**Kick-off: servo motor for feed and robot axes**

Machine builders, and the maintenance departments that buy replacements from our web shop, need a three-phase permanent-magnet servo motor with a position encoder. It must bolt into existing machines and run on existing drives and cables. We plan 20,000 a year.

**Duty**
- 2.6 Nm at 3,000 rpm without a break, and 10 Nm peak
- 40 °C air, bolted to a steel machine face, with no cooling air or water laid on
- 450 N radial load at the middle of the shaft end, with 20,000 hours of bearing life at full speed
- Coolant spray and metal dust: IP65, shaft included
- Rotor inertia below 4 kg cm², for short feed moves

**It must fit**
- IEC 60072 flange FF100: 96 mm square, 80 j6 pilot 3 mm high, four 7 mm holes on a 100 mm circle. The screws go in from behind.
- Plain shaft end, 19 k6 by 40 mm, with an M6 centre thread
- Drives with a 600 V DC link that read 2,048 sine/cosine periods a turn, an index and commutation tracks on 5 V, and a KTY84 winding sensor
- Cable sets with M23 x 1 couplings: six contacts for power, 17 for signals

**Room**
- At most 270 mm behind the flange face and 100 mm above the shaft axis
- At most 5.5 kg

Customers seldom know which way their cables will run, and wrong guesses come back as returns. The fitter must be able to lead each cable to either side on site. Motors travel singly by parcel, so a packed one must survive a 1 m drop with clean contacts. A service technician must be able to change the encoder without disturbing rotor or winding.

We are a motor builder with our own press, winding and machining shops. Our press can take one lamination die for this motor, not two. Winding and wiring are bench work by hand.

The designer's answer:

## What the duty asks of the iron and the shaft

Rated power is 2.6 Nm × 314 rad/s = 820 W. With a 52 mm stator bore and a 58 mm stack, the shear stress in the gap is T / (2 × rotor volume) = 2.6 / 0.000246 = 10.6 kPa rated and 41 kPa at peak. The first figure suits a closed motor without a fan. The second makes saturation worth testing.

The shaft load acts 20 mm ahead of the flange. The bearing centres lie 20.5 and 134.5 mm behind it, so the front bearing carries 450 × 154.5 / 114 = 610 N and the rear one 160 N.

## Choices that shape the motor

| Question | Chosen | Alternative | Why it loses |
|---|---|---|---|
| Poles | Six | Four | Each pole carries half as much flux again. The 5.7 mm yoke grows to 8.6 and takes 2.9 of the 10 mm slot depth. |
| Cogging | Four magnet rows, stepped 5° | Slots skewed by one 20° pitch | The slots lean 9 mm at the bore, so every liner and wedge must twist. |
| Stator housing | Extruded shell | Die-cast barrel | 1.3° draft over 65 mm is 1.5 mm a side. Boring that true cuts deep into a wall that is only 2.5 mm thick under the corner channels, and opens pores. |
| Encoder | Own bearings, on a flexible support | Open disc and separate reading head | The aluminium body outgrows the shaft by 151 mm × 12e-6 × 80 K = 0.14 mm, which would change the reading gap. |
| Cable outlets | Swivelling elbows | Fixed outlets | Left and right for two cables makes four versions to order wrongly. |

From the flange back come the front shield (38 mm), stator shell (65), rear shield (40), connector segment (43) and encoder cover (54.5). All share a cross-shaped outline. Its four corner channels let a long key reach the mounting screws.

## Torque from a 96 mm frame

The stator has 18 slots and nine coils, each spanning three slots. Three coils in series make a phase of 198 turns.

- **Teeth:** 4.2 mm wide. With 0.8 T in the gap they carry 0.8 × 9.08 / 4.2 = 1.7 T.
- **Current:** I estimate 1.07 Nm/A warm, so rated torque takes 2.4 A and peak just under 10 A. In 0.71 mm wire the rated current is 6.1 A/mm².
- **Voltage:** at 1.17 Nm/A cold, 3,000 rpm induces 1.17 × 314 / 3 = 122 V a phase. That is a 300 V peak between lines, which leaves the drive ample room below 600 V.
- **Heat:** hot copper loses 3 × 2.43² × 2.9 Ω = 51 W at rated load, and the iron adds to that.

The rotor carries 24 magnets, 3 mm thick, under a 0.4 mm glass wrap. Its outside is 51 mm, so the running clearance is 0.5. At full speed each magnet pulls outward with about 15 N.

One die makes both sheets. The rotor sheet, 46 mm across its pips, comes out of the 52 mm stator bore. Each rotor pack goes onto the press rods by another pair of index holes, so one sheet gives all four steps.

## Holding steel in hot aluminium

The stack is 0.09 mm larger than the shell's bore. From 20 to 110 °C the aluminium outgrows it by 86 × 12e-6 × 90 = 0.09, and the grip is gone. So the first 36 mm are shrunk, to centre the stack, and the last 22 mm are bonded. Peak torque shears that bond with only 0.04 MPa. The hot shell also pulls on it radially, so its hold has to be proved by a torque test after heat cycles.

The front bearing's seat opens in the same way, so the 6005's outer ring is bonded against a shoulder. It locates the shaft. The 6202 behind slides under a 55 N wave spring.

The front bearing hub reaches 8.5 mm inside the winding heads. This shortens the motor, and needs an insulating sleeve between heads and hub.

## Keeping coolant out

O-rings close all four body joints, and two more lie under the connector bases. The body screws run outside these rings. A fluororubber lip seal runs on a hardened, ground track of 24.9 mm, which the 25 mm bearing passes untouched.

## Pieces

| Piece | Material | Process | What it asks of the shape |
|---|---|---|---|
| Front and rear shields, connector segment, encoder cover | Aluminium A380 | Die-cast, machined, painted | Draft, cored pockets in thick places, 0.5 mm stock on faces |
| Stator shell | Aluminium 6063-T6 | Extruded, sawn, bored, painted | One section, with the tie-screw holes in it |
| Stator and rotor laminations | M400-50A, 0.5 mm | Stamped from one strip, bonded | Rotor smaller than the stator bore |
| Slot liner, wedge, phase barrier, hub sleeve | Aramid paper, class H or better | Die-cut, formed warm | Flat blanks |
| Shaft | Steel C45 | Turned, knurled, hardened at the seal, ground | Wheel run-out at the hub face |
| Balancing plate | Brass C260 | Stamped | Spare metal for balancing holes |
| Torque support | Stainless 301 | Stamped | Flat, 0.5 mm |

At 20,000 a year the casting dies and stamping tools pay. The insulation needs only steel-rule dies and simple forms.

We buy the encoder, bearings, seals, magnets, screws, M23 receptacles and the hot-surface sign. Coils, head tape and rotor wrap are wound in house.

## Leads and connectors

The power elbow stands on the rear shield and the signal elbow on the segment, 42.5 mm apart along the body. Each turns 270°, and its blocked quarter faces the other.

The power leads lie in a loop round the rear bearing hub. This gives slack to draw the contact insert out of its elbow for wiring. Fourteen fine wires run from the encoder to the signal connector. The winding sensor joins them through a small plug, so that the segment comes off without cutting a lead.

## Assembly and encoder service

1. Insulate and wind the stack, impregnate it, and shrink the warm shell over it.
2. Press plates and packs on the shaft; glue and wrap the magnets, and balance the rotor. Fit the rear bearing.
3. Bond the front bearing into its shield, press in the rotor, and guide the stator over it.
4. Wire the power insert with the rear shield held back, then close the body with four M5 x 110 screws.
5. Press in the shaft seal. Fit segment, encoder and cover, and stick the hot-surface sign on top of the shell.

For service, four M4 screws free the cover. Once the encoder's plug, the taped and clamped leads, two support screws and the central screw are undone, only its taper still holds it. The new one must be aligned to the rotor's field.

## Check against the brief

- **2.6 Nm continuous:** to be tested. I expect winding heads near 130 °C on a steel face. On a face that takes no heat they come near 150, close to the class F limit of 155. The aramid paper, of class H or better, is good for 180.
- **10 Nm peak:** to be tested for saturation.
- **600 V link:** met at rated torque, with 300 V induced peak at 3,000 rpm. Whether 10 Nm holds up to that speed is to be tested.
- **Shaft load:** met. Bending is 9,000 / 632 = 14 MPa at the 18.6 mm undercut, and 160 × 96.5 / 1,057 = 15 MPa where the core's seat begins. With 8 MPa of torsion at peak torque and a notch factor of 3, the undercut sees about 60 MPa, against the 200 or more that C45 endures in rotating bending.
- **Bearing life:** met by calculation. With a rating of about 11 kN, (11,000 / 610)³ million turns is 32,600 h. Grease life is to be tested.
- **IP65:** to be tested, swivels included.
- **Inertia:** met, at 3.2 kg cm²: core 1.5, magnets 0.9, plates 0.3, shaft and the rest 0.5.
- **Flange and shaft end:** met, to the given sizes.
- **Pilot:** met, held to the +0.012 and -0.007 of j6. A lower limit of -0.009 would be easier to turn, but would miss j6 by 0.002 mm. The tighter one leaves the lathe 0.019 mm instead of 0.021 and may call for a finer last cut.
- **Drive and cable sets:** couplings, contact counts, encoder signals and sensor are met. The pin numbering of encoder and cable sets must be held against their data sheets before the first harness is made.
- **Length:** met, 240.5 mm.
- **Height:** met, 47.2 + 5 + 38.5 = 90.7 mm above the axis.
- **Mass:** met, 5.0 kg.
- **Cables to either side:** met for both.
- **Encoder change:** missed. Rotor and winding stay in place, but the 1:10 taper still grips once its screw is out, and the model has nothing yet to release it. How to push the encoder's shaft off without harming its bearings has to be worked out with the encoder's maker. The alignment also needs a drive or test set on site.
- **Parcel drop:** to be tested. Caps keep the contacts clean, but the elbows stand up to 43 mm proud and the shaft end is bare, so both rely on fitted packing.

Two more weak spots: the rear shield runs hot, at an estimated 100 to 115 °C close to the encoder, and only 0.9 mm of metal remains under the power connector's blind screw holes. Metal that hot burns a hand at a touch, so the motor carries a hot-surface sign on top of the shell, the side that is kept open for the cables. Its manual calls for a guard on the machine wherever people can reach it. Before release, the encoder's temperature must be measured and held against its data sheet, and the pad under the screw holes made thicker or each casting leak-tested.

design.py (build123d, millimetres) builds the pieces and their assembly, and ends with product, the parts list, where each made piece names the folder of its shop programs. Its other words: bodies: what moves as one, the first standing still; joins: how the copies of a body hold; joints: a tree, each at 0 in the pose drawn; holds_by: the pair that keeps a setting, or hand, or load; flexible: thin and springy; stops: copies that meet at the end of a range; order: each copy with the way it comes from, and how far; show: about six seconds of the product at work; stands: false if it is held, hung or bolted down; mounted: what a wall, door or bench holds; in_place: wound, tied or threaded where it sits; carries: the load of its use; yearly: how many are made in a year; spec: the ratings, loads, sizes and flows of such a product; drives: what moves each axis; harnesses: wires and cables with their ends, holds and runs, cut to length; tolerances: datums, sizes and fits that matter, by piece. Part 1 of 2:

FILE: design.py
"""Three-phase permanent-magnet servo motor, shaft height 48: 2.6 N m at 3000 rpm, optical encoder, IP65.

Pieces on the shaft's axis are built with z running rearward and y up.
"""
import functools
import math

from build123d import *


# Body: a square with a channel along each corner
FRAME, FLAT, CHANNEL_R, EDGE_R = 96, 60, 7.5, 1.5
HALF = FRAME / 2
FRONT_L, SHELL_L, REAR_L, SEGMENT_L, COVER_L, SEAM = 38, 65, 40, 43, 54.5, 0.35
REAR_Z = FRONT_L + SHELL_L
SEGMENT_Z = REAR_Z + REAR_L
COVER_Z = SEGMENT_Z + SEGMENT_L

# Die castings
DRAFT, COVER_DRAFT, CORE_DRAFT, BOSS_DRAFT = 0.75, 1, 1.3, 3
STOCK, LEAD_IN, CAST_R, CORE_R = 0.5, 0.5, 1.5, 0.8
WALL, WEB, PIN_REACH = 2.5, 3, 2.9  # a tapped hole is cored less than 3 diameters deep
# The thick ends of the flats are cored out, and the screws pass through these pockets
RELIEF_SKIN, NARROW_END_SKIN, RELIEF_R, SHIELD_WALL_D, SCREW_FLOOR, COVER_RELIEF_L = 1.5, 2.1, 2.3, 87.6, 4.5, 47
RELIEF_AT, RELIEF_D, SIDE_PIN_AT, SIDE_PIN_D, SIDE_PIN_L = (-24.4, 42.3), 7, (-14, 43), 3, 6  # round cores, where no pocket fits

# Shell joints: a closed lip centres each shield, and an O-ring on its root is squeezed 27% by a step in the shell's mouth
FRONT_REGISTER, REAR_REGISTER, LIP_L, LIP_LEAD_IN = 85, 86.2, 2.8, 0.3
SHELL_CORD, GLAND_STEP, GLAND_L, LIP_T = 1, 0.7, 1.4, 1.2
FRONT_ROOM_R, REAR_ROOM_R = FRONT_REGISTER / 2 - LIP_T, REAR_REGISTER / 2 - LIP_T

# Cover joint: the rims meet, and an O-ring is squeezed 27% in a groove that follows the segment's wall
GASKET_CORD, GASKET_GROOVE_W, GASKET_GROOVE_DEEP, GASKET_LAND = 1.5, 2.1, 1.1, 1
GASKET_R, GASKET_X, GASKET_Y, GASKET_BEND = 42.8, 17.8, 45.9, 4.2

# Screws, one of each kind to a side
TIE_AT, TIE_D, TIE_L, TIE_HOLE = (20, 43), 5, 110, 5.5
TIE_POCKET_W, TIE_POCKET_L = 10.5, 7
COVER_SCREW_AT = (25, 43.5)
SEGMENT_SCREW_AT = (-COVER_SCREW_AT[0], COVER_SCREW_AT[1])
SCREW_D, SCREW_L, SCREW_HOLE = 4, 40, 4.5
BOSS_L, BOSS_THREAD, BOSS_DRILL = 12, 14, 16  # tap and drill run out of a boss into its pocket
DOWEL_AT, DOWEL_D, DOWEL_L, DOWEL_DEEP, DOWEL_HOLE = (-17, 43.5), 3, 10, 5, 3.1

# Front shield: IEC 60072 flange FF100
FLANGE_T, FLANGE_DIAGONAL, FRONT_CHANNEL_R = 10, 120, 6
PILOT_D, PILOT_L, BOLT_CIRCLE = 80, 3, 100
BOLT_HOLE, BOLT_SEAT_D, BOLT_SEAT_H = 7, 12, 3
RECESS_D, RECESS_Z = 74, 1.5  # inside the pilot, casting and seal stand behind the shaft's shoulder
FRONT_FLOOR = RECESS_Z + WEB
FRONT_HUB_D, FRONT_HUB_END, FRONT_SHOULDER_D, RIB_T, RIB_END = 53.5, 29.5, 42, 3, 15
SEAL_D, SEAL_W, SEAL_FLOOR = 52, 7, 8.8  # lip seal 25 x 52 x 7, spring side outward, 3.8 ahead of the circlip's groove
FRONT_BEARING, FRONT_BEARING_Z, FRONT_SEAT_D = (25, 47, 12), 14.5, 47.03  # 6005, bonded into its seat
RACE, BALL, RACE_EDGE = 0.32, 0.11, 0.3  # rings and balls as shares of a bearing's section
FRONT_SHOULDER_Z = FRONT_BEARING_Z + FRONT_BEARING[2]
BORE_CLIP_T, BORE_GROOVE_D, BORE_GROOVE_W = 1.75, 49.5, 1.85  # DIN 472 47
SHAFT_CLIP_T, SHAFT_GROOVE_D, SHAFT_GROOVE_W = 1.2, 23.9, 1.3  # DIN 471 25

# Rear shield, from its front face
REAR_BEARING, REAR_BEARING_Z, WAVE_H = (15, 35, 11), 26, 1.7  # 6202, sliding under a wave spring
REAR_SEAT_D, REAR_HUB_D, REAR_HUB_Z, REAR_SHOULDER_D = 35.02, 42, 25, 28
REAR_SHOULDER_Z = REAR_BEARING_Z + REAR_BEARING[2] + WAVE_H
SPIGOT_D, SPIGOT_L, REGISTER_PLAY = 42, 2.5, 0.06
EARTH_AT, EARTH_BOSS_D, EARTH_Z, EARTH_THREAD, EARTH_DRILL, LUG_T, LOCK_WASHER_T = (14, 28), 10, 27.5, 7.8, 9.5, 0.8, 0.9
SENSOR_HOLE_AT, SENSOR_HOLE = (27, 15.5), 7

# Connector segment and cover, each from its front face
POCKET_AT, POCKET_L, POCKET_R, SEGMENT_CAST_L = (-20, 39), 11, 3, SEGMENT_L + STOCK
O_RING, O_GROOVE_W, O_GROOVE_DEEP = (72, 2), 2.7, 1.5
SEGMENT_WEB, POST_X, POST_D, POST_RIB, POST_FACE_D, POST_THREAD, POST_DRILL = 3.5, 32.5, 9, 4.5, 12, 7, 9
GROOVE_AT, GROOVE_R, GROOVE_Z, COVER_EDGE_R, COVER_BACK_R = (19.5, 39), 4, 29, 2.2, 1.2
COVER_SEAT_D, COVER_SEAT_L, TONGUE_L, TONGUE_W, TONGUE_R = 82, 3.5, 3, 6, 38

# Stator: 18 slots, 9 coils that each span three slots
SHEET_T, SHEETS, SHELL_STEP = 0.5, 116, 3  # the stack stops on a step in the shell, which leaves 1.2 behind it for its height to vary
STACK_L = SHEETS * SHEET_T
STACK_Z = FRONT_L + SHELL_STEP
STACK_END = STACK_Z + STACK_L
SHELL_BORE, SHRINK_FIT, STATOR_BORE, SLOTS, TOOTH_W = 86, 0.09, 52, 18, 4.2
SLOT_MOUTH, SLOT_IN, SLOT_OUT, SLOT_R, PUNCH_R = 2.2, 27.2, 37.2, 1.5, 0.3
SHRUNK_SHEETS = 72  # behind these the bore is wider by a film of adhesive, which holds the stack when the shell outgrows its shrink fit
NOTCH_TURN, NOTCH_D = 290, 2  # by which the stack is clocked to the shell's dowel
FILM_T, WEDGE_T, WEDGE_H, WEDGE_R, CUFF = 0.2, 0.3, 4, 0.7, 2.5  # the wedge is a U whose legs lap the liner by 3.5
COILS, COIL_SPAN = SLOTS // 2, 3 * 360 / SLOTS
HEAD_T, HEAD_H, NECK_H, HEAD_IN, HEAD_OUT = 4, 12, 5.5, 30.8, 37.6
NECK_T, NECK_W, NECK_LEAN, BUNDLE_R = 3.8, 11.4, 0.3, 1.3  # 42 mm2, which 66 enamelled wires fill to 73%
HEAD_Z = CUFF + NECK_H
BARRIER_ARC, BARRIER_LEAD, BARRIER_H, BARRIER_SKIRT = 45, 11.5, 12, 1.5  # a barrier stands out beside and under the heads that it parts
TAPE_D, TAPE_T, SLEEVE_D, SLEEVE_ARC, SLEEVE_H = 80.16, 0.25, 56.4, 359, 14  # between the heads and the earthed shields

# Rotor: 6 poles
CORE_D, CORE_BORE, CORE_FIT, CORE_HOLE, CORE_HOLE_R = 44.2, 22, 0.08, 3, 15.5
POLES, MAGNET_T, MAGNET_ARC, MAGNET_L, MAGNET_ROWS, SKEW_STEP, GLUE = 6, 3, 52, 14, 4, 5, 0.03
PIP_W, PIP_H, PIP_R = 2.8, 0.9, 0.25  # between the magnets
PACK_SHEETS, PACK_L = SHEETS // MAGNET_ROWS, STACK_L / MAGNET_ROWS  # one bonded pack to each row of magnets
PACK_TURNS = [row * (360 / POLES + SKEW_STEP) for row in range(MAGNET_ROWS)]
WRAP_T, PLATE_D, PLATE_T = 0.4, 50, 3

# Shaft: IEC 60072 end 19 k6 x 40 with a DIN 332 M6 centre
END_D, END_L, CENTRE_D, CENTRE_THREAD, CENTRE_DRILL, CENTRE_MOUTH = 19, 40, 6, 16, 21, 9.6
K6 = 0.01  # what ISO 286 k6 adds to the shaft end and the journals
TRACK_D, TRACK_END = 24.9, 9.5  # the seal's track lies within 25 h11, so that the bearing passes it untouched
COLLAR_D, NECK_D, TAIL_D, TAIL_Z = 29, 19.5, 14.5, 168
SHOULDER_D, UNDERCUT_D = 24, 18.6  # the square face on which a hub seats, and the wheel's run-out before it
COLLAR_END, CORE_END = STACK_Z - PLATE_T, STACK_END + PLATE_T + 1
JOURNAL_Z = REAR_Z + REAR_BEARING_Z
JOURNAL_END = JOURNAL_Z + REAR_BEARING[2]
TAPER_D, TAPER, TAPER_L, TAPER_DEEP, TAIL_THREAD, TAIL_DRILL = 9.25, 1 / 10, 10.5, 12, 22, 25  # encoder taper 1:10

# Encoder, from its front face, and its torque support
ENCODER_Z, ENCODER_D, ENCODER_L, ENCODER_CAP_L, ENCODER_ROOM_D, ENCODER_SHAFT_D = 172, 56, 34, 9, 52, 12
DISC_Z, BOARD_T, HEADER_Y, HEADER_H, CLAMP_Y = 28, 1.6, 16, 6, 34
CENTRAL_D, CENTRAL_L, CENTRAL_SEAT = 5, 50, 26
LEAF_T, LEAF_ID, LEAF_LUG_D, LEAF_CORNER, LEAF_SLOT, LEAF_FILLET = 0.5, 19, 8, 3, 1.3, 0.6
LEAF_SCREW_Y, LEAF_SCREW_D, LEAF_HOLE = 22, 3, 3.4
ENCODER_LINK, POST_LINK = (27, 2.4), (19, 1.5)  # reach to each side of the screw, and width
POST_Z = ENCODER_Z - LEAF_T - SEGMENT_Z

# Angled M23 x 1 receptacles: across the motor, behind the flange face, and the way the mouth points
POWER_X, POWER_Z, POWER_TURN = -9, 127.5, 164
SIGNAL_X, SIGNAL_Z, SIGNAL_TURN = 11, 170, -10
SWIVEL, SWIVEL_FROM = 270, -20
SEAT_Y, SEAT_W, SEAT_R, SEAT_D = 47.2, 27, 4.5, 26.5
BASE_W, BASE_T, BASE_R, BASE_HOLES, BASE_SCREW_D, COLLAR_BASE_D = 25.6, 2.5, 4, 19.8, 2.5, 25.6
BASE_THREAD, BASE_DRILL, BASE_PAD, BASE_PAD_R, LEAD_HOLE = 4.3, 5, 0.6, 10, 16
STUB_D, STUB_PITCH, STUB_L, STUB_BORE, STUB_HOLE, SIGNAL_RING = 14, 1, 7.5, 10, 14.2, (20.5, 1.5)
NOSE_D, NOSE_HOLE, NOSE_L, NUT_D, NUT_T, NUT_SEAT_D, NUT_GRIP, NUT_ROOM, NUT_WALL = 2.9, 3, 2.8, 18, 3, 19, 3.2, 13, 1.5
NUT_STEP_Z = SIGNAL_Z - SEGMENT_Z - NUT_SEAT_D / 2 - WALL
COLUMN_D, COLUMN_H, COLUMN_BACK, BARREL_Z, BARREL_D = 25.4, 38.5, 11.8, 23.2, 21.5
FLUTE_R, FLUTE_DEEP, BROW = 22, 0.5, 1.4
TUBE_D, TUBE_H, TUBE_PLAY, BARREL_BORE, SMALL_RING = 21, 10, 0.1, 18, (18.5, 1.5)
SNAP_Z, SNAP_WIRE, FRICTION_Z = 4.2, 1, 7.5
POWER_NECK, SIGNAL_NECK = 20.5, 16.8  # from the swivel to the quick-lock ring, from which the next sizes count
RING_D, CAP_X, MOUTH_X, MOUTH_D = 25, 4, 24.3, 23
CAP_L, CAP_D, CAP_RIM_D, CAP_RIM_L = 21.5, 26, 28.6, 2.5
INSERT_X, INSERT_L = 1.5, 12

# Hot-surface sign, on top of the shell
SIGN_SIDE, SIGN_T, SIGN_R = 25, 0.2, 1


def polar(r, angle):
    return r * math.cos(math.radians(angle)), r * math.sin(math.radians(angle))


def round_about(at, count=4):
    """A place, repeated evenly about the axis."""
    return [polar(math.hypot(*at), math.degrees(math.atan2(at[1], at[0])) + k * 360 / count) for k in range(count)]


BOLTS = round_about(polar(BOLT_CIRCLE / 2, 45))
TIES, RELIEFS = round_about(TIE_AT), round_about(RELIEF_AT)
SEGMENT_SCREWS, COVER_SCREWS = round_about(SEGMENT_SCREW_AT), round_about(COVER_SCREW_AT)
POSTS, LEAF_SCREWS = round_about((POST_X, 0), 2), round_about((0, LEAF_SCREW_Y), 2)
BASE_SCREWS = round_about((BASE_HOLES / 2, BASE_HOLES / 2))


def body_outline(channel_r=CHANNEL_R, edge_r=EDGE_R, scalloped=False):
    with BuildSketch() as outline:
        Rectangle(FRAME, FLAT)
        Rectangle(FLAT, FRAME)
        fillet(outline.vertices().sort_by_distance((0, 0, 0))[:4], channel_r)
        if scalloped:
            with PolarLocations(0, 4):
                add(oblong(*GROOVE_AT, FRAME, FRAME, GROOVE_R), mode=Mode.SUBTRACT)
        # round every outer corner
        offset(amount=-edge_r, kind=Kind.INTERSECTION)
        offset(amount=edge_r)
    return outline.sketch


def gasket_outline(grow=0.0):
    """The middle of the cover's O-ring, or a line beside it: round under the channels, with a bay behind each flat."""
    with BuildSketch() as outline:
        Circle(GASKET_R + grow)
        for turn in (0, 90):
            Rectangle(2 * (GASKET_X + grow), 2 * (GASKET_Y + grow), rotation=turn)
        fillet(outline.vertices().sort_by_distance((0, 0, 0))[8:], GASKET_BEND + grow)
        fillet(outline.vertices().sort_by_distance((0, 0, 0))[:8], GASKET_BEND - grow)
    return outline.sketch


def room_outline():
    """The inside of segment and cover."""
    return gasket_outline(-GASKET_GROOVE_W / 2 - GASKET_LAND)


def disc(d):
    with BuildSketch() as circle:
        Circle(d / 2)
    return circle.sketch


def oblong(x0, y0, x1, y1, r):
    with BuildSketch() as outline:
        with Locations(((x0 + x1) / 2, (y0 + y1) / 2)):
            RectangleRounded(x1 - x0, y1 - y0, r)
    return outline.sketch


def drafted(outline, wide_z, narrow_z, angle, end_r=0, end_chamfer=0):
    """A prism that narrows from one height to the other, with its narrow end rounded or chamfered."""
    with BuildPart() as prism:
        extrude(outline, amount=abs(narrow_z - wide_z), dir=(0, 0, 1))
        draft(prism.faces().sort_by(Axis.Z)[1:-1], Plane.XY, angle)
        if end_r:
            fillet(prism.faces().sort_by(Axis.Z)[-1].edges(), end_r)
        if end_chamfer:
            chamfer(prism.faces().sort_by(Axis.Z)[-1].edges(), end_chamfer)
        if narrow_z < wide_z:
            mirror(about=Plane.XY, mode=Mode.REPLACE)
    return prism.part.moved(Pos(0, 0, wide_z))


def boss(d, root_z, tip_z, root_r=1.2):
    """A round boss that grows from a floor with a fillet."""
    high = tip_z - root_z
    foot, sunk = d / 2 + root_r + 0.3, root_z - math.copysign(0.5, high)
    with BuildPart() as solid:
        with BuildSketch(Plane.XZ) as half:
            Polygon((0, sunk), (foot, sunk), (foot, root_z), (d / 2, root_z), (d / 2 - abs(high) * math.tan(math.radians(BOSS_DRAFT)), tip_z), (0, tip_z), align=None)
            fillet(half.vertices().sort_by_distance((d / 2, root_z, 0))[0], root_r)
        revolve(axis=Axis.Z)
    return solid.part


def cored(d, mouth_z, end_z):
    """What a core pin leaves, with the draft that its depth asks for."""
    return drafted(disc(d), mouth_z, end_z, round(9.5 / math.sqrt(abs(end_z - mouth_z)), 1))


def cored_start(d, mouth_z, way):
    return cored(d, mouth_z, mouth_z + way * PIN_REACH * d)


def relief(end, kept, mouth_z, floor_z, skin=RELIEF_SKIN):
    """A pocket in the right (1) or left (-1) end of the top flat, outside the outline that is kept."""
    with BuildSketch() as outline:
        Rectangle(FLAT / 2 - skin, HALF - skin, align=(Align.MIN if end > 0 else Align.MAX, Align.MIN))
        add(kept, mode=Mode.SUBTRACT)
        offset(amount=-RELIEF_R, kind=Kind.INTERSECTION)
        offset(amount=RELIEF_R)
    return drafted(outline.sketch, mouth_z, floor_z, CORE_DRAFT, CORE_R)


def turned(*profile, arc=360):
    """A solid of revolution about z, from corners given as (diameter, z)."""
    with BuildPart() as solid:
        with BuildSketch(Plane.XZ):
            Polygon(*[(d / 2, z) for d, z in profile], align=None)
        revolve(axis=Axis.Z, revolution_arc=arc)
    return solid.part


def ring(inner, outer, z0, z1, arc=360):
    return turned((inner, z0), (outer, z0), (outer, z1), (inner, z1), arc=arc)


PITCH = {2.5: 0.45, 3: 0.5, 4: 0.7, 5: 0.8, 6: 1}  # ISO 261 coarse
POINT = math.tan(math.radians(20)) / 2  # height of a 140 degree drill point, in diameters
REAM = 0.2


def blind_hole(d, deep, drill_d, drilled, z, way):
    """A tapped or reamed hole with the rest of its drilled hole, from the face at z; way is 1 or -1 along z."""
    corners = [(0, 0), (d + LEAD_IN, 0), (d, LEAD_IN / 2), (d, deep), (drill_d, deep), (drill_d, drilled), (0, drilled + POINT * drill_d)]
    return turned(*[(across, z + way * down) for across, down in corners])


def tapped(d, deep, drilled, z, way):
    return blind_hole(d, deep, d - PITCH[d], drilled, z, way)


def dowel_hole(z, way):
    return blind_hole(DOWEL_D, DOWEL_DEEP, DOWEL_D - REAM, DOWEL_DEEP + 1, z, way)


def seat_plane(x, z):
    """A connector's seat on top of a casting."""
    return Plane((x, SEAT_Y, z), x_dir=(1, 0, 0), z_dir=(0, 1, 0))


def faced(z0, z1):
    """What is left between two turned faces."""
    return ring(0, 2 * FRAME, z0, z1)


def lip(register, z, way):
    """The outline of a shield's centring lip, from its tip to the joint face at z."""
    d, tip = register - REGISTER_PLAY, z + way * LIP_L
    return [(d - 2 * LIP_LEAD_IN, tip), (d, tip - way * LIP_LEAD_IN), (d, z)]


@functools.cache
def front_shield_casting():
    bore = FRONT_BEARING[1]
    nose = -PILOT_L - STOCK
    with BuildPart() as casting:
        with BuildSketch(mode=Mode.PRIVATE) as flange:
            Rectangle(FRAME, FRAME)
            Circle(FLANGE_DIAGONAL / 2, mode=Mode.INTERSECT)
            fillet(flange.vertices(), 2)
        add(drafted(flange.sketch, -STOCK, FLANGE_T, DRAFT))
        add(drafted(body_outline(FRONT_CHANNEL_R), -STOCK, FRONT_L + STOCK, DRAFT))
        add(boss(FRONT_REGISTER + 2 * STOCK, FRONT_L + STOCK, FRONT_L + LIP_L + STOCK, CORE_R))
        add(drafted(disc(2 * FRONT_ROOM_R), FRONT_L + LIP_L + STOCK, FRONT_FLOOR, CORE_DRAFT, CAST_R), mode=Mode.SUBTRACT)
        # pilot, and the hub that holds seal and bearing
        add(boss(PILOT_D + 3 * STOCK, -STOCK, nose))
        add(turned((0, 0), (SEAL_D + 9, 0), (SEAL_D + 9, FRONT_FLOOR), (SEAL_D + 6.5, FRONT_FLOOR + 1.3), (SEAL_D + 6, SEAL_FLOOR + 2.5),
                   (FRONT_HUB_D + 1, RIB_END + 2), (FRONT_HUB_D, FRONT_HUB_END - 2), (FRONT_HUB_D - 4, FRONT_HUB_END), (0, FRONT_HUB_END)))
        with PolarLocations(0, 4, 45):
            add(drafted(oblong(bore / 2, -RIB_T / 2, FRONT_ROOM_R + 1, RIB_T / 2, 1), FRONT_FLOOR - 1, RIB_END, BOSS_DRAFT))
        add(turned((0, nose), (RECESS_D, nose), (RECESS_D - 1, RECESS_Z - 1), (RECESS_D - 3, RECESS_Z), (0, RECESS_Z)), mode=Mode.SUBTRACT)
        add(drafted(disc(SEAL_D - STOCK), RECESS_Z, SEAL_FLOOR - STOCK, CORE_DRAFT, CORE_R), mode=Mode.SUBTRACT)
        add(drafted(disc(bore - STOCK), SEAL_FLOOR - STOCK, FRONT_SHOULDER_Z - STOCK, CORE_DRAFT, CORE_R), mode=Mode.SUBTRACT)
        add(drafted(disc(FRONT_SHOULDER_D - 2 * STOCK), FRONT_SHOULDER_Z - STOCK, FRONT_HUB_END, BOSS_DRAFT), mode=Mode.SUBTRACT)
        # cored holes for the mounting screws
        with Locations(*BOLTS):
            add(cored(BOLT_HOLE - STOCK, FLANGE_T, -STOCK), mode=Mode.SUBTRACT)
        # cored bosses and pockets
        with Locations(*TIES):
            add(cored_start(TIE_D - 1.3, FRONT_L + STOCK, -1), mode=Mode.SUBTRACT)
        with Locations(*RELIEFS):
            add(cored(RELIEF_D, FRONT_L + STOCK, FRONT_L - BOSS_L + WALL), mode=Mode.SUBTRACT)
        with PolarLocations(0, 4):
            add([relief(end, disc(SHIELD_WALL_D), -STOCK, FRONT_L - BOSS_L) for end in (1, -1)], mode=Mode.SUBTRACT)
    return casting.part


def front_bore():
    """Seal seat, bearing seat and shoulder, from the front."""
    return [(SEAL_D + LEAD_IN, RECESS_Z), (SEAL_D, RECESS_Z + 1.5 * LEAD_IN), (SEAL_D, SEAL_FLOOR), (FRONT_SEAT_D + 2 * LEAD_IN, SEAL_FLOOR), (FRONT_SEAT_D, SEAL_FLOOR + LEAD_IN),
            (FRONT_SEAT_D, FRONT_SHOULDER_Z), (FRONT_SHOULDER_D, FRONT_SHOULDER_Z), (FRONT_SHOULDER_D, FRONT_HUB_END + 1)]


def make_front_shield():
    with BuildPart() as shield:
        add(front_shield_casting())
        add(turned((0, -PILOT_L), (PILOT_D - 2 * LEAD_IN, -PILOT_L), (PILOT_D, LEAD_IN - PILOT_L), (PILOT_D, 0), (2 * FRAME, 0),
                   (2 * FRAME, FRONT_L), *reversed(lip(FRONT_REGISTER, FRONT_L, 1)), (0, FRONT_L + LIP_L)), mode=Mode.INTERSECT)
        add(turned((0, -PILOT_L), *front_bore(), (0, FRONT_HUB_END + 1)), mode=Mode.SUBTRACT)
        add(ring(0, BORE_GROOVE_D, FRONT_BEARING_Z - BORE_GROOVE_W, FRONT_BEARING_Z), mode=Mode.SUBTRACT)
        with Locations(*BOLTS):
            Hole(BOLT_HOLE / 2)
            add(ring(0, BOLT_SEAT_D, FLANGE_T, FLANGE_T + BOLT_SEAT_H), mode=Mode.SUBTRACT)  # room for an ISO 7092 M6 washer
        with Locations(*TIES):
            add(tapped(TIE_D, BOSS_THREAD, BOSS_DRILL, FRONT_L, -1), mode=Mode.SUBTRACT)
        with Locations(DOWEL_AT):
            add(dowel_hole(FRONT_L, -1), mode=Mode.SUBTRACT)
    return shield.part


def gland(register, z, way):
    """The step for an O-ring in the shell's mouth, from the joint face at z."""
    d = register + 2 * GLAND_STEP
    return [(d + 2 * LIP_LEAD_IN, z), (d, z + way * LIP_LEAD_IN), (d, z + way * GLAND_L), (register, z + way * GLAND_L)]


def shell_bore():
    """From the rear: gland, register and bonded length, shrink seat, and the step that stops the stack."""
    seat_end = SHELL_STEP + SHRUNK_SHEETS * SHEET_T
    return [*gland(REAR_REGISTER, SHELL_L, -1), (REAR_REGISTER, seat_end), (SHELL_BORE, seat_end - LIP_LEAD_IN), (SHELL_BORE, SHELL_STEP), (FRONT_REGISTER, SHELL_STEP)]


def make_stator_shell():
    with BuildPart() as shell:
        with BuildSketch():
            add(body_outline())
            with Locations(*TIES):
                Circle(TIE_HOLE / 2, mode=Mode.SUBTRACT)
            with Locations(*RELIEFS):
                Circle(RELIEF_D / 2, mode=Mode.SUBTRACT)
        extrude(amount=SHELL_L)
        add(turned((0, SHELL_L), *shell_bore(), *reversed(gland(FRONT_REGISTER, 0, 1)), (0, 0)), mode=Mode.SUBTRACT)
        with Locations((*DOWEL_AT, 0), (*DOWEL_AT, SHELL_L)):
            Cylinder(DOWEL_HOLE / 2, 2 * (DOWEL_DEEP + 1), mode=Mode.SUBTRACT)
    return shell.part


def rear_room_outline():
    """The inside of the rear shield, with a flat pad that keeps the connector screws' holes blind"""
    with BuildSketch() as outline:
        Circle(REAR_ROOM_R)
        with Locations((0, REAR_ROOM_R - BASE_PAD)):
            Rectangle(FRAME, WALL, align=(Align.CENTER, Align.MIN), mode=Mode.SUBTRACT)
        fillet(outline.vertices().group_by(Axis.Y)[-1], BASE_PAD_R)
    return outline.sketch


@functools.cache
def rear_shield_casting():
    floor, back, pocket_z = REAR_L - WEB, REAR_L + STOCK, REAR_L - TIE_POCKET_L
    x, y, w = *TIE_AT, TIE_POCKET_W / 2
    with BuildPart() as casting:
        add(drafted(body_outline(), -STOCK, back, DRAFT, end_chamfer=SEAM + STOCK))
        add(boss(REAR_REGISTER + 2 * STOCK, -STOCK, -LIP_L - STOCK, CORE_R))
        with BuildPart(mode=Mode.SUBTRACT):
            add(drafted(rear_room_outline(), -LIP_L - STOCK, floor, CORE_DRAFT, CAST_R))
            with Locations(*TIES):
                add(drafted(disc(TIE_POCKET_W + 2 * WALL), floor + 1, pocket_z - WEB, BOSS_DRAFT, CAST_R), mode=Mode.SUBTRACT)
        # bearing hub, spigot and earth boss
        add(boss(REAR_HUB_D, floor, REAR_HUB_Z))
        add(boss(SPIGOT_D + 3 * STOCK, back, back + SPIGOT_L))
        add(drafted(disc(REAR_SEAT_D - STOCK), REAR_HUB_Z, REAR_SHOULDER_Z - STOCK, 2, CORE_R), mode=Mode.SUBTRACT)
        add(drafted(disc(REAR_SHOULDER_D - 2 * STOCK), REAR_SHOULDER_Z - STOCK, back + SPIGOT_L, BOSS_DRAFT), mode=Mode.SUBTRACT)
        with Locations(EARTH_AT):
            add(boss(EARTH_BOSS_D, floor, EARTH_Z - STOCK))
        with Locations(SENSOR_HOLE_AT):
            add(drafted(disc(SENSOR_HOLE), floor, back, 2 * BOSS_DRAFT), mode=Mode.SUBTRACT)
        # pockets for the heads of the tie screws
        with PolarLocations(0, 4):
            add(drafted(oblong(x - w, y - w, x + w, FRAME, w - 0.5), back, pocket_z, 2), mode=Mode.SUBTRACT)
        # cored bosses and pockets
        mouth, boss_z = -STOCK - CORE_R, REAR_L - BOSS_L
        with Locations(*SEGMENT_SCREWS):
            add(cored_start(SCREW_D - 1.2, back, -1), mode=Mode.SUBTRACT)
        with Locations(*round_about(SIDE_PIN_AT)):
            add(cored(SIDE_PIN_D, back, REAR_L - SIDE_PIN_L), mode=Mode.SUBTRACT)
        with PolarLocations(0, 4):
            add(relief(1, disc(SHIELD_WALL_D), mouth, pocket_z - SCREW_FLOOR), mode=Mode.SUBTRACT)
        with PolarLocations(0, 3, 90, 270):
            add(relief(-1, disc(SHIELD_WALL_D), mouth, boss_z), mode=Mode.SUBTRACT)
        with Locations(RELIEF_AT):
            add(drafted(disc(RELIEF_D), -STOCK, boss_z, CORE_DRAFT, CORE_R), mode=Mode.SUBTRACT)
    return casting.part


def rear_bore():
    """Bearing seat and the wave spring's shoulder, from the front."""
    return [(REAR_SEAT_D + 2 * LEAD_IN, REAR_HUB_Z), (REAR_SEAT_D, REAR_HUB_Z + LEAD_IN), (REAR_SEAT_D, REAR_SHOULDER_Z),
            (REAR_SHOULDER_D, REAR_SHOULDER_Z), (REAR_SHOULDER_D, REAR_L + SPIGOT_L + 1)]


def make_rear_shield():
    spigot, end = SPIGOT_D - REGISTER_PLAY, REAR_L + SPIGOT_L
    seat = seat_plane(POWER_X, POWER_Z - REAR_Z)
    with BuildPart() as shield:
        add(rear_shield_casting())
        add(turned((0, -LIP_L), *lip(REAR_REGISTER, 0, -1), (2 * FRAME, 0), (2 * FRAME, REAR_L), (spigot, REAR_L), (spigot, end - LEAD_IN),
                   (spigot - 2 * LEAD_IN, end), (0, end)), mode=Mode.INTERSECT)
        add(turned((0, REAR_HUB_Z), *rear_bore(), (0, end + 1)), mode=Mode.SUBTRACT)
        with Locations(*TIES):
            Hole(TIE_HOLE / 2)
        with Locations(DOWEL_AT):
            add(dowel_hole(0, 1), mode=Mode.SUBTRACT)
        with Locations(*SEGMENT_SCREWS):
            add(tapped(SCREW_D, BOSS_THREAD, BOSS_DRILL, REAR_L, -1), mode=Mode.SUBTRACT)
        with Locations(EARTH_AT):
            add(ring(0, EARTH_BOSS_D, EARTH_Z - 1, EARTH_Z), mode=Mode.SUBTRACT)
            add(tapped(SCREW_D, EARTH_THREAD, EARTH_DRILL, EARTH_Z, 1), mode=Mode.SUBTRACT)
        # seat of the power connector
        with BuildSketch(seat):
            RectangleRounded(SEAT_W, SEAT_W, SEAT_R)
        extrude(amount=1, mode=Mode.SUBTRACT)
        with Locations(seat):
            add(ring(0, LEAD_HOLE, -12, 0), mode=Mode.SUBTRACT)
            with Locations(*BASE_SCREWS):
                add(tapped(BASE_SCREW_D, BASE_THREAD, BASE_DRILL, 0, -1), mode=Mode.SUBTRACT)
    return shield.part


def post_outline():
    """A round post, tied to the wall by a rib."""
    with BuildSketch() as outline:
        with Locations((POST_X, 0)):
            Circle(POST_D / 2)
            Rectangle(HALF - POST_X, POST_RIB, align=(Align.MIN, Align.CENTER))
        fillet(outline.vertices().group_by(Axis.X)[-2], CAST_R)
    return outline.sketch


def nut_wall_outline():
    """The segment's sealed wall, widened past the seat of the signal connector's nut."""
    with BuildSketch() as outline:
        add(gasket_outline())
        Rectangle(2 * (SIGNAL_X + NUT_WALL) + NUT_SEAT_D, FRAME)
    return outline.sketch


@functools.cache
def connector_segment_casting():
    back = SEGMENT_CAST_L
    with BuildPart() as casting:
        add(drafted(body_outline(), back, -STOCK, DRAFT, end_chamfer=SEAM + STOCK))
        with BuildPart(mode=Mode.SUBTRACT):
            add(drafted(room_outline(), back, SEGMENT_WEB, CORE_DRAFT, CORE_R))
            # posts for the torque support
            with PolarLocations(0, 2):
                add(drafted(post_outline(), 0, POST_Z + STOCK, CORE_DRAFT), mode=Mode.SUBTRACT)
        add(drafted(disc(SPIGOT_D - 2 * STOCK), SEGMENT_WEB, -STOCK, BOSS_DRAFT), mode=Mode.SUBTRACT)
        with Locations(SENSOR_HOLE_AT):
            add(drafted(disc(SENSOR_HOLE), SEGMENT_WEB, -STOCK, 2 * BOSS_DRAFT), mode=Mode.SUBTRACT)
        # corner pockets for the screw heads
        with PolarLocations(0, 4):
            add(segment_pocket(), mode=Mode.SUBTRACT)
        # cored bosses and pockets
        with Locations(*COVER_SCREWS):
            add(cored_start(SCREW_D - 1.2, back, -1), mode=Mode.SUBTRACT)
        with PolarLocations(0, 4):
            add(relief(-1, gasket_outline(), -STOCK, SEGMENT_L - POCKET_L - SCREW_FLOOR, NARROW_END_SKIN), mode=Mode.SUBTRACT)
        with PolarLocations(0, 3, 90, 270):
            add(relief(1, gasket_outline(), -STOCK, SEGMENT_L - BOSS_L, NARROW_END_SKIN), mode=Mode.SUBTRACT)
        # the pocket beside the signal connector is open to the outside, and steps aside to leave a wall round the nut's seat
        for kept, floor in ((gasket_outline(), NUT_STEP_Z), (nut_wall_outline(), SEGMENT_L - BOSS_L)):
            add(relief(1, kept, -STOCK, floor, NARROW_END_SKIN), mode=Mode.SUBTRACT)
    return casting.part


def segment_pocket():
    x, y = POCKET_AT
    return drafted(oblong(x - 16, y, x, y + 16, POCKET_R), SEGMENT_CAST_L, SEGMENT_L - POCKET_L, 2)


def make_connector_segment():
    groove = sum(O_RING)
    with BuildPart() as segment:
        add(connector_segment_casting())
        add(faced(0, SEGMENT_L), mode=Mode.INTERSECT)
        with BuildSketch(Plane.XY.offset(SEGMENT_L)):  # groove for the cover's O-ring
            add(gasket_outline(GASKET_GROOVE_W / 2))
            add(gasket_outline(-GASKET_GROOVE_W / 2), mode=Mode.SUBTRACT)
        extrude(amount=-GASKET_GROOVE_DEEP, mode=Mode.SUBTRACT)
        # registers for the rear shield and the cover, and the O-ring's groove
        add(turned((0, 0), (SPIGOT_D + 2 * LEAD_IN, 0), (SPIGOT_D, LEAD_IN), (SPIGOT_D, SEGMENT_WEB), (0, SEGMENT_WEB)), mode=Mode.SUBTRACT)
        add(ring(0, COVER_SEAT_D, SEGMENT_L - COVER_SEAT_L, SEGMENT_L), mode=Mode.SUBTRACT)
        add(ring(groove - O_GROOVE_W, groove + O_GROOVE_W, 0, O_GROOVE_DEEP), mode=Mode.SUBTRACT)
        with Locations(*SEGMENT_SCREWS):
            Hole(SCREW_HOLE / 2)
        with Locations(*COVER_SCREWS):
            add(tapped(SCREW_D, BOSS_THREAD, BOSS_DRILL, SEGMENT_L, -1), mode=Mode.SUBTRACT)
        with Locations(*POSTS):
            add(ring(0, POST_FACE_D, POST_Z, SEGMENT_L), mode=Mode.SUBTRACT)
            add(tapped(LEAF_SCREW_D, POST_THREAD, POST_DRILL, POST_Z, -1), mode=Mode.SUBTRACT)
        # seat of the signal connector
        with Locations(seat_plane(SIGNAL_X, SIGNAL_Z - SEGMENT_Z)):
            add(ring(0, SEAT_D, 0, 1), mode=Mode.SUBTRACT)
            # its bore, the seat of its nut, and the notch that clocks it
            add([ring(0, STUB_HOLE, -NUT_GRIP, 0), ring(0, NUT_SEAT_D, -NUT_ROOM, -NUT_GRIP)], mode=Mode.SUBTRACT)
            with Locations((-STUB_D / 2, 0)):
                add(ring(0, NOSE_HOLE, -NUT_GRIP, 0), mode=Mode.SUBTRACT)
    return segment.part


@functools.cache
def encoder_cover_casting():
    with BuildPart() as casting:
        add(drafted(body_outline(edge_r=COVER_EDGE_R), -STOCK, GROOVE_Z, COVER_DRAFT))
        # behind the screws' seats the corners are scalloped
        add(drafted(body_outline(edge_r=COVER_EDGE_R, scalloped=True), -STOCK, COVER_L, COVER_DRAFT, COVER_BACK_R))
        add(drafted(room_outline(), -STOCK, COVER_L - WALL, CORE_DRAFT, CORE_R), mode=Mode.SUBTRACT)
        # a chamfer at the mouth, into which the rim's facing cut runs out
        add(turned((0, -STOCK), (COVER_SEAT_D + 2 * STOCK, -STOCK), (COVER_SEAT_D - 2 * STOCK, STOCK), (0, STOCK)), mode=Mode.SUBTRACT)
        # four ribs, whose ends stand out as locating tongues
        with PolarLocations(0, 4, 45):
            add(drafted(oblong(TONGUE_R, -TONGUE_W / 2, COVER_SEAT_D / 2 + 1.4, TONGUE_W / 2, CAST_R), COVER_L - WALL + 0.5, -TONGUE_L, COVER_DRAFT))
        # cored pockets
        with PolarLocations(0, 4):
            for end, floor in ((1, GROOVE_Z - SCREW_FLOOR), (-1, COVER_RELIEF_L)):
                add(relief(end, gasket_outline(GASKET_GROOVE_W / 2 + GASKET_LAND), -STOCK, floor), mode=Mode.SUBTRACT)
        with Locations(*COVER_SCREWS):  # a dimple that starts the drill
            add(cored(SCREW_HOLE - 1.5, GROOVE_Z - SCREW_FLOOR - 1, GROOVE_Z - 2), mode=Mode.SUBTRACT)
    return casting.part


def tongue():
    """The outline of the cover's locating tongues, from their tips to the rim."""
    d = COVER_SEAT_D - 2 * REGISTER_PLAY
    return [(d - 2 * LEAD_IN, -TONGUE_L), (d, LEAD_IN - TONGUE_L), (d, 0)]


def make_encoder_cover():
    with BuildPart() as cover:
        add(encoder_cover_casting())
        add(turned((0, -TONGUE_L), *tongue(), (2 * FRAME, 0), (2 * FRAME, COVER_L + 1), (0, COVER_L + 1)), mode=Mode.INTERSECT)
        with Locations(*COVER_SCREWS):
            Hole(SCREW_HOLE / 2)
    return cover.part


def make_cover_gasket():  # a round O-ring, as it lies in its groove
    path = gasket_outline().wire()
    with BuildPart() as gasket:
        with BuildSketch(Plane(path @ 0, x_dir=(0, 0, 1), z_dir=path % 0)):
            Circle(GASKET_CORD / 2)
        sweep(path=path)
    return gasket.part


def slot_half(x, inset=0.0):
    """Half the width of a slot between parallel teeth, at x from the axis, less a lining."""
    lean = math.pi / SLOTS
    return x * math.tan(lean) - (TOOTH_W / 2 + inset) / math.cos(lean)


def slot_outline(inner, inset=0.0, inner_r=0.0, lap=0.0):
    """A slot less its lining; lap is a second layer on the flanks."""
    outer, side = SLOT_OUT - inset, inset + lap
    with BuildSketch() as slot:
        Polygon((inner, -slot_half(inner, side)), (outer, -slot_half(outer, side)), (outer, slot_half(outer, side)), (inner, slot_half(inner, side)), align=None)
        fillet(slot.vertices().group_by(Axis.X)[-1], SLOT_R - inset)
        if inner_r:
            fillet(slot.vertices().group_by(Axis.X)[0], inner_r)
    return slot.sketch


def stator_outline():
    with BuildSketch() as outline:
        Circle((SHELL_BORE + SHRINK_FIT) / 2)
        with Locations(polar(SHELL_BORE / 2, NOTCH_TURN)):
            Circle(NOTCH_D / 2, mode=Mode.SUBTRACT)
        fillet(outline.vertices().sort_by(Axis.Y)[:2], PUNCH_R)
    return outline.sketch


def make_stator_lamination():
    with BuildPart() as sheet:
        with BuildSketch():
            add(stator_outline())
            Circle(STATOR_BORE / 2, mode=Mode.SUBTRACT)
            with PolarLocations(0, SLOTS):
                add(slot_outline(SLOT_IN, inner_r=PUNCH_R), mode=Mode.SUBTRACT)
            with PolarLocations(SLOT_IN, SLOTS):
                Rectangle(4, SLOT_MOUTH, mode=Mode.SUBTRACT)
        extrude(amount=SHEET_T)
    return sheet.part


def make_slot_liner():
    with BuildPart() as liner:
        with BuildSketch():
            add(slot_outline(SLOT_IN + PUNCH_R))
            add(slot_outline(SLOT_IN, FILM_T), mode=Mode.SUBTRACT)
        extrude(amount=STACK_L + 2 * CUFF)
    return liner.part


def coil_side():
    """What liner and wedge leave of a slot."""
    return slot_outline(SLOT_IN + WEDGE_T, FILM_T, WEDGE_R - WEDGE_T, WEDGE_T)


def make_slot_wedge():
    with BuildPart() as wedge:
        with BuildSketch():
            add(slot_outline(SLOT_IN, FILM_T, WEDGE_R))
            add(coil_side(), mode=Mode.SUBTRACT)
            Rectangle(2 * (SLOT_IN + WEDGE_H), FRAME, mode=Mode.INTERSECT)
        extrude(amount=STACK_L + 2 * CUFF)
    return wedge.part


def head_point(angle):
    """A coil's head climbs from the inner layer to the outer one, so that the nine lap like shingles."""
    return polar(HEAD_IN + (HEAD_OUT - HEAD_IN) * angle / COIL_SPAN, angle)


HEAD_ARC = Edge.make_three_point_arc(*[head_point(k * COIL_SPAN / 2) for k in range(3)])
HEAD_R, HEAD_SWEEP = HEAD_ARC.radius, math.degrees(HEAD_ARC.length / HEAD_ARC.radius)
HEAD_FRAME = Plane(HEAD_ARC.arc_center, x_dir=HEAD_ARC @ 0.5 - HEAD_ARC.arc_center, z_dir=(0, 0, 1)).location


def coil_head():
    """The bundle that arches from one side of a coil to the other."""
    chord = (HEAD_ARC @ 1 - HEAD_ARC @ 0).length
    with BuildPart() as head:
        with BuildSketch(Plane.YZ):
            RectangleRounded(chord + NECK_W - 2 * NECK_LEAN, 2 * HEAD_H, HEAD_H - 2)
        extrude(amount=FRAME)
        add(ring(2 * HEAD_R - HEAD_T, 2 * HEAD_R + HEAD_T, BARRIER_SKIRT, HEAD_H + 1), rotation=(0, 0, 180), mode=Mode.INTERSECT)
        flanks = head.faces().sort_by(SortBy.AREA)[-2:]
        fillet([e for e in flanks.edges() if e.center().Z > BARRIER_SKIRT + 0.1], BUNDLE_R)
    return head.part.moved(HEAD_FRAME)


def coil_neck(end):
    """The bundle's section where it leans into one end of the head."""
    middle, half = (2 * end - 1) * (HEAD_SWEEP / 2 - math.degrees(NECK_LEAN / HEAD_R)), math.degrees(NECK_W / 2 / HEAD_R)
    with BuildSketch() as neck:
        Polygon((0, 0), polar(FRAME, middle - half), polar(FRAME, middle + half), align=None)
        Circle(HEAD_R + NECK_T / 2, mode=Mode.INTERSECT)
        Circle(HEAD_R - NECK_T / 2, mode=Mode.SUBTRACT)
        fillet(neck.vertices(), BUNDLE_R)
    return neck.face().moved(Pos(0, 0, STACK_L / 2 + HEAD_Z) * HEAD_FRAME)


def make_coil():
    with BuildPart() as coil:
        for end in (0, 1):
            with BuildSketch():
                add(coil_side(), rotation=end * COIL_SPAN)
            leg = extrude(amount=STACK_L / 2 + CUFF)
            loft([leg.faces().sort_by(Axis.Z)[-1], coil_neck(end)], ruled=True)
            extrude(coil_neck(end), amount=BARRIER_SKIRT, dir=(0, 0, 1))
        with Locations((0, 0, STACK_L / 2 + HEAD_Z)):
            add(coil_head())
            # the heads are pressed to shape between a mandrel and a ring
            add([ring(0, SLEEVE_D, -1, HEAD_H), ring(TAPE_D, FRAME, -1, HEAD_H)], rotation=(0, 0, 180), mode=Mode.SUBTRACT)
        mirror(about=Plane.XY)
    return coil.part


def make_phase_barrier():
    with BuildPart() as barrier:
        add(ring(2 * HEAD_R + HEAD_T, 2 * (HEAD_R + FILM_T) + HEAD_T, 0, BARRIER_H, BARRIER_ARC))
    return barrier.part


def make_head_tape():
    with BuildPart() as tape:
        add(ring(TAPE_D, TAPE_D + 2 * TAPE_T, 0, NECK_H + HEAD_H))
    return tape.part


def make_hub_sleeve():
    with BuildPart() as sleeve:
        add(ring(SLEEVE_D - 2 * FILM_T, SLEEVE_D, 0, SLEEVE_H, SLEEVE_ARC))
    return sleeve.part


def make_temperature_sensor():
    with BuildPart() as sensor:
        add(ring(2 * HEAD_R - HEAD_T - 5, 2 * HEAD_R - HEAD_T, 0, HEAD_H - 2, 8), rotation=(0, 0, -4))
        fillet(sensor.edges().filter_by(Axis.Z), 0.6)
    return sensor.part


def shaft_front():
    """The shaft's outline from the drive end to the end of the collar."""
    end, journal = END_D + K6, FRONT_BEARING[0] + K6
    return [(END_D - 2, -END_L), (end, 1 - END_L), (end, 0), (SHOULDER_D, 0), (TRACK_D, 1.5), (TRACK_D, TRACK_END), (journal, TRACK_END + 1), (journal, FRONT_SHOULDER_Z),
            (COLLAR_D - 2 * LEAD_IN, FRONT_SHOULDER_Z), (COLLAR_D, FRONT_SHOULDER_Z + LEAD_IN), (COLLAR_D, COLLAR_END)]


def shaft_rear():
    """The shaft's outline from the encoder end to the collar. The core's seat is knurled."""
    journal, seat = REAR_BEARING[0] + K6, CORE_BORE + CORE_FIT
    return [(TAIL_D - 2 * LEAD_IN, TAIL_Z), (TAIL_D, TAIL_Z - LEAD_IN), (TAIL_D, JOURNAL_END + 1), (journal, JOURNAL_END), (journal, JOURNAL_Z),
            (NECK_D, JOURNAL_Z), (NECK_D, CORE_END + 3), (seat, CORE_END), (seat, COLLAR_END)]


def make_shaft():
    with BuildPart() as shaft:
        add(turned((0, -END_L), *shaft_front(), *reversed(shaft_rear()), (0, TAIL_Z)))
        add(ring(SHAFT_GROOVE_D, COLLAR_D, FRONT_BEARING_Z - SHAFT_GROOVE_W, FRONT_BEARING_Z), mode=Mode.SUBTRACT)
        add(ring(UNDERCUT_D, COLLAR_D, -SHAFT_GROOVE_W, 0), mode=Mode.SUBTRACT)
        add(tapped(CENTRE_D, CENTRE_THREAD, CENTRE_DRILL, -END_L, 1), mode=Mode.SUBTRACT)
        add(turned((0, -END_L), (CENTRE_MOUTH, -END_L), (0, CENTRE_MOUTH * math.cos(math.radians(30)) - END_L)), mode=Mode.SUBTRACT)
        add(turned((0, TAIL_Z), (TAPER_D, TAIL_Z), (TAPER_D - TAPER * TAPER_DEEP, TAIL_Z - TAPER_DEEP), (0, TAIL_Z - TAPER_DEEP)), mode=Mode.SUBTRACT)
        add(tapped(CENTRAL_D, TAIL_THREAD, TAIL_DRILL, TAIL_Z, -1), mode=Mode.SUBTRACT)
    return shaft.part


def rotor_outline():
    with BuildSketch() as outline:
        Circle(CORE_D / 2)
        with PolarLocations(CORE_D / 2, POLES, 180 / POLES):
            Rectangle(2 * PIP_H, PIP_W)
        fillet([corner for corner in outline.vertices() if abs(corner.Y) > PIP_W], PIP_R)
    return outline.sketch


# Each pack goes over the press's two rods with another pair of its holes, which sets the skew.
INDEX_HOLES = [at for turn in PACK_TURNS for at in round_about(polar(CORE_HOLE_R, (MAGNET_ROWS - 1) * SKEW_STEP / 2 - turn), 2)]


def make_rotor_lamination():
    with BuildPart() as sheet:
        with BuildSketch():
            add(rotor_outline())
            Circle(CORE_BORE / 2, mode=Mode.SUBTRACT)
            with Locations(*INDEX_HOLES):
                Circle(CORE_HOLE / 2, mode=Mode.SUBTRACT)
        extrude(amount=SHEET_T)
    return sheet.part


def make_balancing_plate():  # without the holes that each rotor gets on the balancing machine
    with BuildPart() as plate:
        with BuildSketch():
            Circle(PLATE_D / 2)
            Circle(CORE_BORE / 2, mode=Mode.SUBTRACT)
        extrude(amount=PLATE_T)
    return plate.part


def make_magnet():
    with BuildPart() as magnet:
        add(ring(CORE_D + 2 * GLUE, CORE_D + 2 * MAGNET_T, 0, MAGNET_L, MAGNET_ARC), rotation=(0, 0, -MAGNET_ARC / 2))
    return magnet.part


def make_south_magnet():
    return make_magnet()


def make_rotor_wrap():
    with BuildPart() as wrap:
        add(ring(CORE_D + 2 * (MAGNET_T + GLUE), CORE_D + 2 * (MAGNET_T + WRAP_T), 0, STACK_L))
    return wrap.part


def make_inner_ring(bore, outside, width):
    with BuildPart() as race:
        add(ring(bore, bore + RACE * (outside - bore), 0, width))
        chamfer(race.edges().filter_by(GeomType.CIRCLE).group_by(SortBy.RADIUS)[0], RACE_EDGE)
        with Locations((0, 0, width / 2)):
            Torus((bore + outside) / 4, BALL * (outside - bore) + 0.02, mode=Mode.SUBTRACT)
    return race.part


def make_outer_ring(bore, outside, width):
    race_t = RACE * (outside - bore)
    with BuildPart() as race:
        add(ring(outside - race_t, outside, 0, width))
        chamfer(race.edges().filter_by(GeomType.CIRCLE).group_by(SortBy.RADIUS)[-1], RACE_EDGE)
        add(ring(bore + race_t + 0.1, outside - race_t, RACE_EDGE, width - RACE_EDGE))
        with Locations((0, 0, width / 2)):
            Torus((bore + outside) / 4, BALL * (outside - bore))
    return race.part


def make_wave_spring(outer=34.6, inner=29, t=0.4):  # as fitted
    wave = (WAVE_H - t) / 2
    rims = [Edge.make_spline([(*polar(d / 2, a), wave + wave * math.cos(math.radians(3 * a))) for a in range(0, 360, 10)], periodic=True) for d in (inner, outer)]
    with BuildPart() as spring:
        extrude(Face.make_surface_from_curves(*rims), amount=t, dir=(0, 0, 1))
    return spring.part


def make_bore_circlip(back=4.4, lug=6.4, gap=7.3, hole=2.5):  # DIN 472
    outer = BORE_GROOVE_D / 2
    with BuildPart() as clip:
        with BuildSketch():
            Circle(outer)
            with Locations((0, -0.2 * back)):
                Circle(outer - 0.8 * back, mode=Mode.SUBTRACT)
            with Locations(*[polar(outer - lug / 2 - 0.1, -90 + side * 18) for side in (-1, 1)]):
                Circle(lug / 2)
                Circle(hole / 2, mode=Mode.SUBTRACT)
            Rectangle(gap, 2 * outer, align=(Align.CENTER, Align.MAX), mode=Mode.SUBTRACT)
        extrude(amount=BORE_CLIP_T)
    return clip.part

def make_shaft_circlip(back=3, lug=4.4, gap=4.2, hole=2):  # DIN 471
    inner = SHAFT_GROOVE_D / 2
    with BuildPart() as clip:
        with BuildSketch():
            with Locations((0, 0.2 * back)):
                Circle(inner + 0.8 * back)
            with Locations(*[polar(inner + lug / 2 + 0.1, -90 + side * 18) for side in (-1, 1)]):
                Circle(lug / 2)
                Circle(hole / 2, mode=Mode.SUBTRACT)
            Circle(inner, mode=Mode.SUBTRACT)
            Rectangle(gap, inner + 2 * lug, align=(Align.CENTER, Align.MAX), mode=Mode.SUBTRACT)
        extrude(amount=SHAFT_CLIP_T)
    return clip.part


def make_shaft_seal():  # as fitted, with lip and rim squeezed
    d = TRACK_D
    with BuildPart() as seal:
        add(turned((d + 3, 0), (SEAL_D - 1, 0), (SEAL_D, 0.7), (SEAL_D, SEAL_W - 0.7), (SEAL_D - 1, SEAL_W), (SEAL_D - 5, SEAL_W), (SEAL_D - 5, 2),
                   (d + 4.2, 2), (d + 3.5, 3), (d + 4.2, 4), (d + 4.2, 6.6), (d + 3.2, 6.6), (d, 5.2), (d, 4.9), (d + 2.8, 2)))
        with Locations((0, 0, 4.8)):
            Torus(d / 2 + 2.4, 0.5)  # garter spring
    return seal.part


def make_o_ring(bore, cord):
    with BuildPart() as o_ring:
        Torus((bore + cord) / 2, cord / 2)
    return o_ring.part


def make_shell_seal(register):  # stretched onto a shield's lip
    return make_o_ring(register + GLAND_STEP - SHELL_CORD, SHELL_CORD)


def make_encoder_body():
    with BuildPart() as body:
        add(ring(ENCODER_SHAFT_D + 0.1, ENCODER_D, 1, ENCODER_L))
        add(ring(0, ENCODER_ROOM_D - 4, DISC_Z - 6, ENCODER_L), mode=Mode.SUBTRACT)
        with Locations((0, -17)):
            add(ring(0, 8, DISC_Z - 6, DISC_Z - 2))  # lamp and lens
        with Locations(*LEAF_SCREWS):
            add(ring(0, 8, 0, 1))
            add(ring(0, LEAF_SCREW_D, 0, 8), mode=Mode.SUBTRACT)
    return body.part


def make_encoder_shaft():
    gauge = TAIL_Z - ENCODER_Z
    with BuildPart() as shaft:
        add(turned((CENTRAL_D + 0.5, gauge - TAPER_L), (TAPER_D - TAPER * TAPER_L, gauge - TAPER_L), (TAPER_D + 2 * TAPER, gauge + 2), (ENCODER_SHAFT_D, gauge + 2),
                   (ENCODER_SHAFT_D, -0.5), (16, -0.5), (16, 0.9), (ENCODER_SHAFT_D, 0.9), (ENCODER_SHAFT_D, DISC_Z - 5.9), (20, DISC_Z - 5.9), (20, DISC_Z),
                   (ENCODER_SHAFT_D, DISC_Z), (ENCODER_SHAFT_D, DISC_Z + 4), (9.5, DISC_Z + 4), (9.5, CENTRAL_SEAT), (CENTRAL_D + 0.5, CENTRAL_SEAT)))
    return shaft.part


def make_encoder_disc():
    with BuildPart() as glass:
        add(ring(ENCODER_SHAFT_D, 42, 0, 1))
    return glass.part


def make_encoder_board():
    with BuildPart() as board:
        add(ring(ENCODER_SHAFT_D, ENCODER_ROOM_D, 0, BOARD_T))
        with BuildSketch(Plane.XY.offset(BOARD_T)):  # amplifiers and their capacitors
            with Locations((-15, 0), (15, 0), (0, -16)):
                Rectangle(7, 9)
            with PolarLocations(20, 4, 45):
                Rectangle(3.2, 1.6)
        extrude(amount=1.6)
        with BuildSketch():
            with Locations((0, -17)):
                Rectangle(10, 8)
        extrude(amount=DISC_Z + 1.5 - ENCODER_L)
        with Locations((0, HEADER_Y, BOARD_T + HEADER_H)):  # header, 2 x 7 at 2 mm
            Box(18, 7, HEADER_H, align=(Align.CENTER, Align.CENTER, Align.MAX))
            Box(16.2, 5.2, 4.6, align=(Align.CENTER, Align.CENTER, Align.MAX), mode=Mode.SUBTRACT)
    return board.part


def make_encoder_cap():
    with BuildPart() as cap:
        add(ring(ENCODER_SHAFT_D, ENCODER_D, 0, ENCODER_CAP_L))
        with BuildSketch(Plane.XY.offset(ENCODER_CAP_L)):  # clamp for the leads
            with Locations((0, CLAMP_Y - 2)):
                RectangleRounded(8, 12, 2)
            with Locations((0, CLAMP_Y)):
                Circle(1.8, mode=Mode.SUBTRACT)
                Rectangle(1.5, 5, align=(Align.CENTER, Align.MIN), mode=Mode.SUBTRACT)
        extrude(amount=-6)
        add(ring(0, ENCODER_ROOM_D + 1, 0, ENCODER_CAP_L - 1.2), mode=Mode.SUBTRACT)
        with Locations((0, HEADER_Y, ENCODER_CAP_L)):
            Box(22, 11, 4, mode=Mode.SUBTRACT)
    return cap.part


def leaf_outline():
    with BuildSketch() as outline:
        RectangleRounded(2 * POST_X + POST_LINK[1], 2 * LEAF_SCREW_Y + ENCODER_LINK[1], LEAF_CORNER)
        with Locations(*LEAF_SCREWS, *POSTS):
            Circle(LEAF_LUG_D / 2)
        fillet([corner for at in (*LEAF_SCREWS, *POSTS) for corner in outline.vertices().sort_by_distance(0.9 * Vector(at))[:2]], LEAF_FILLET)
    return outline.sketch


def leaf_window(screw, reach, width):
    """The opening that frees one edge of the leaf as a link, with its screw's lug in the middle."""
    link, back = screw - width / 2, screw - LEAF_LUG_D / 2 - LEAF_SLOT
    half = [(link, reach), (link - LEAF_SLOT, reach), (back, LEAF_LUG_D / 2)]
    with BuildSketch() as window:
        Polygon(*half, *[(x, -y) for x, y in reversed(half)], align=None)
        with Locations((screw, 0)):
            Circle(LEAF_LUG_D / 2, mode=Mode.SUBTRACT)
        fillet(window.vertices(), LEAF_FILLET)
    return window.sketch


def leaf_windows():
    return [leaf_window(*link).rotate(Axis.Z, 90 * k) for k, link in enumerate(2 * [(POST_X, *POST_LINK), (LEAF_SCREW_Y, *ENCODER_LINK)])]


def make_torque_support():
    """A flat leaf. Its links carry torque along their length (7000 N m/rad, on which the encoder rings at 1400 Hz),
    and bend to follow the shaft's run-out (300 N/mm) and growth (6 N/mm)"""
    with BuildPart() as leaf:
        with BuildSketch():
            add(leaf_outline())
            add(leaf_windows(), mode=Mode.SUBTRACT)
            Circle(LEAF_ID / 2, mode=Mode.SUBTRACT)
            with Locations(*LEAF_SCREWS, *POSTS):
                Circle(LEAF_HOLE / 2, mode=Mode.SUBTRACT)
        extrude(amount=LEAF_T)
    return leaf.part


STOP_ARC = (360 - SWIVEL) / 2


def swivel_tube():
    """What an elbow turns on: a groove for the snap ring, one for the friction ring, and a stop"""
    with BuildPart() as tube:
        add(ring(LEAD_HOLE, TUBE_D, 0, TUBE_H))
        add(ring(TUBE_D - 2.1 * SNAP_WIRE, TUBE_D, SNAP_Z - 0.55, SNAP_Z + 0.55), mode=Mode.SUBTRACT)
        add(ring(TUBE_D - 2.3, TUBE_D, FRICTION_Z - 1, FRICTION_Z + 1), mode=Mode.SUBTRACT)
        add(ring(TUBE_D - 3, TUBE_D, TUBE_H, TUBE_H + 2, STOP_ARC), rotation=(0, 0, SWIVEL_FROM + 180 - 1.5 * STOP_ARC))
    return tube.part


def make_power_base():
    with BuildPart() as base:
        with BuildSketch():
            RectangleRounded(BASE_W, BASE_W, BASE_R)
            with Locations(*BASE_SCREWS):
                Circle(1.4, mode=Mode.SUBTRACT)
        extrude(amount=BASE_T)
        fillet(base.faces().sort_by(Axis.Z)[-1].outer_wire().edges(), 0.4)
        add(ring(0, TUBE_D + 1.6, BASE_T, 2 * BASE_T))
        Hole(LEAD_HOLE / 2)
        add(ring(sum(SMALL_RING) - 2, sum(SMALL_RING) + 2, 0, 1.2), mode=Mode.SUBTRACT)
        with Locations((0, 0, 2 * BASE_T)):
            add(swivel_tube())
    return base.part
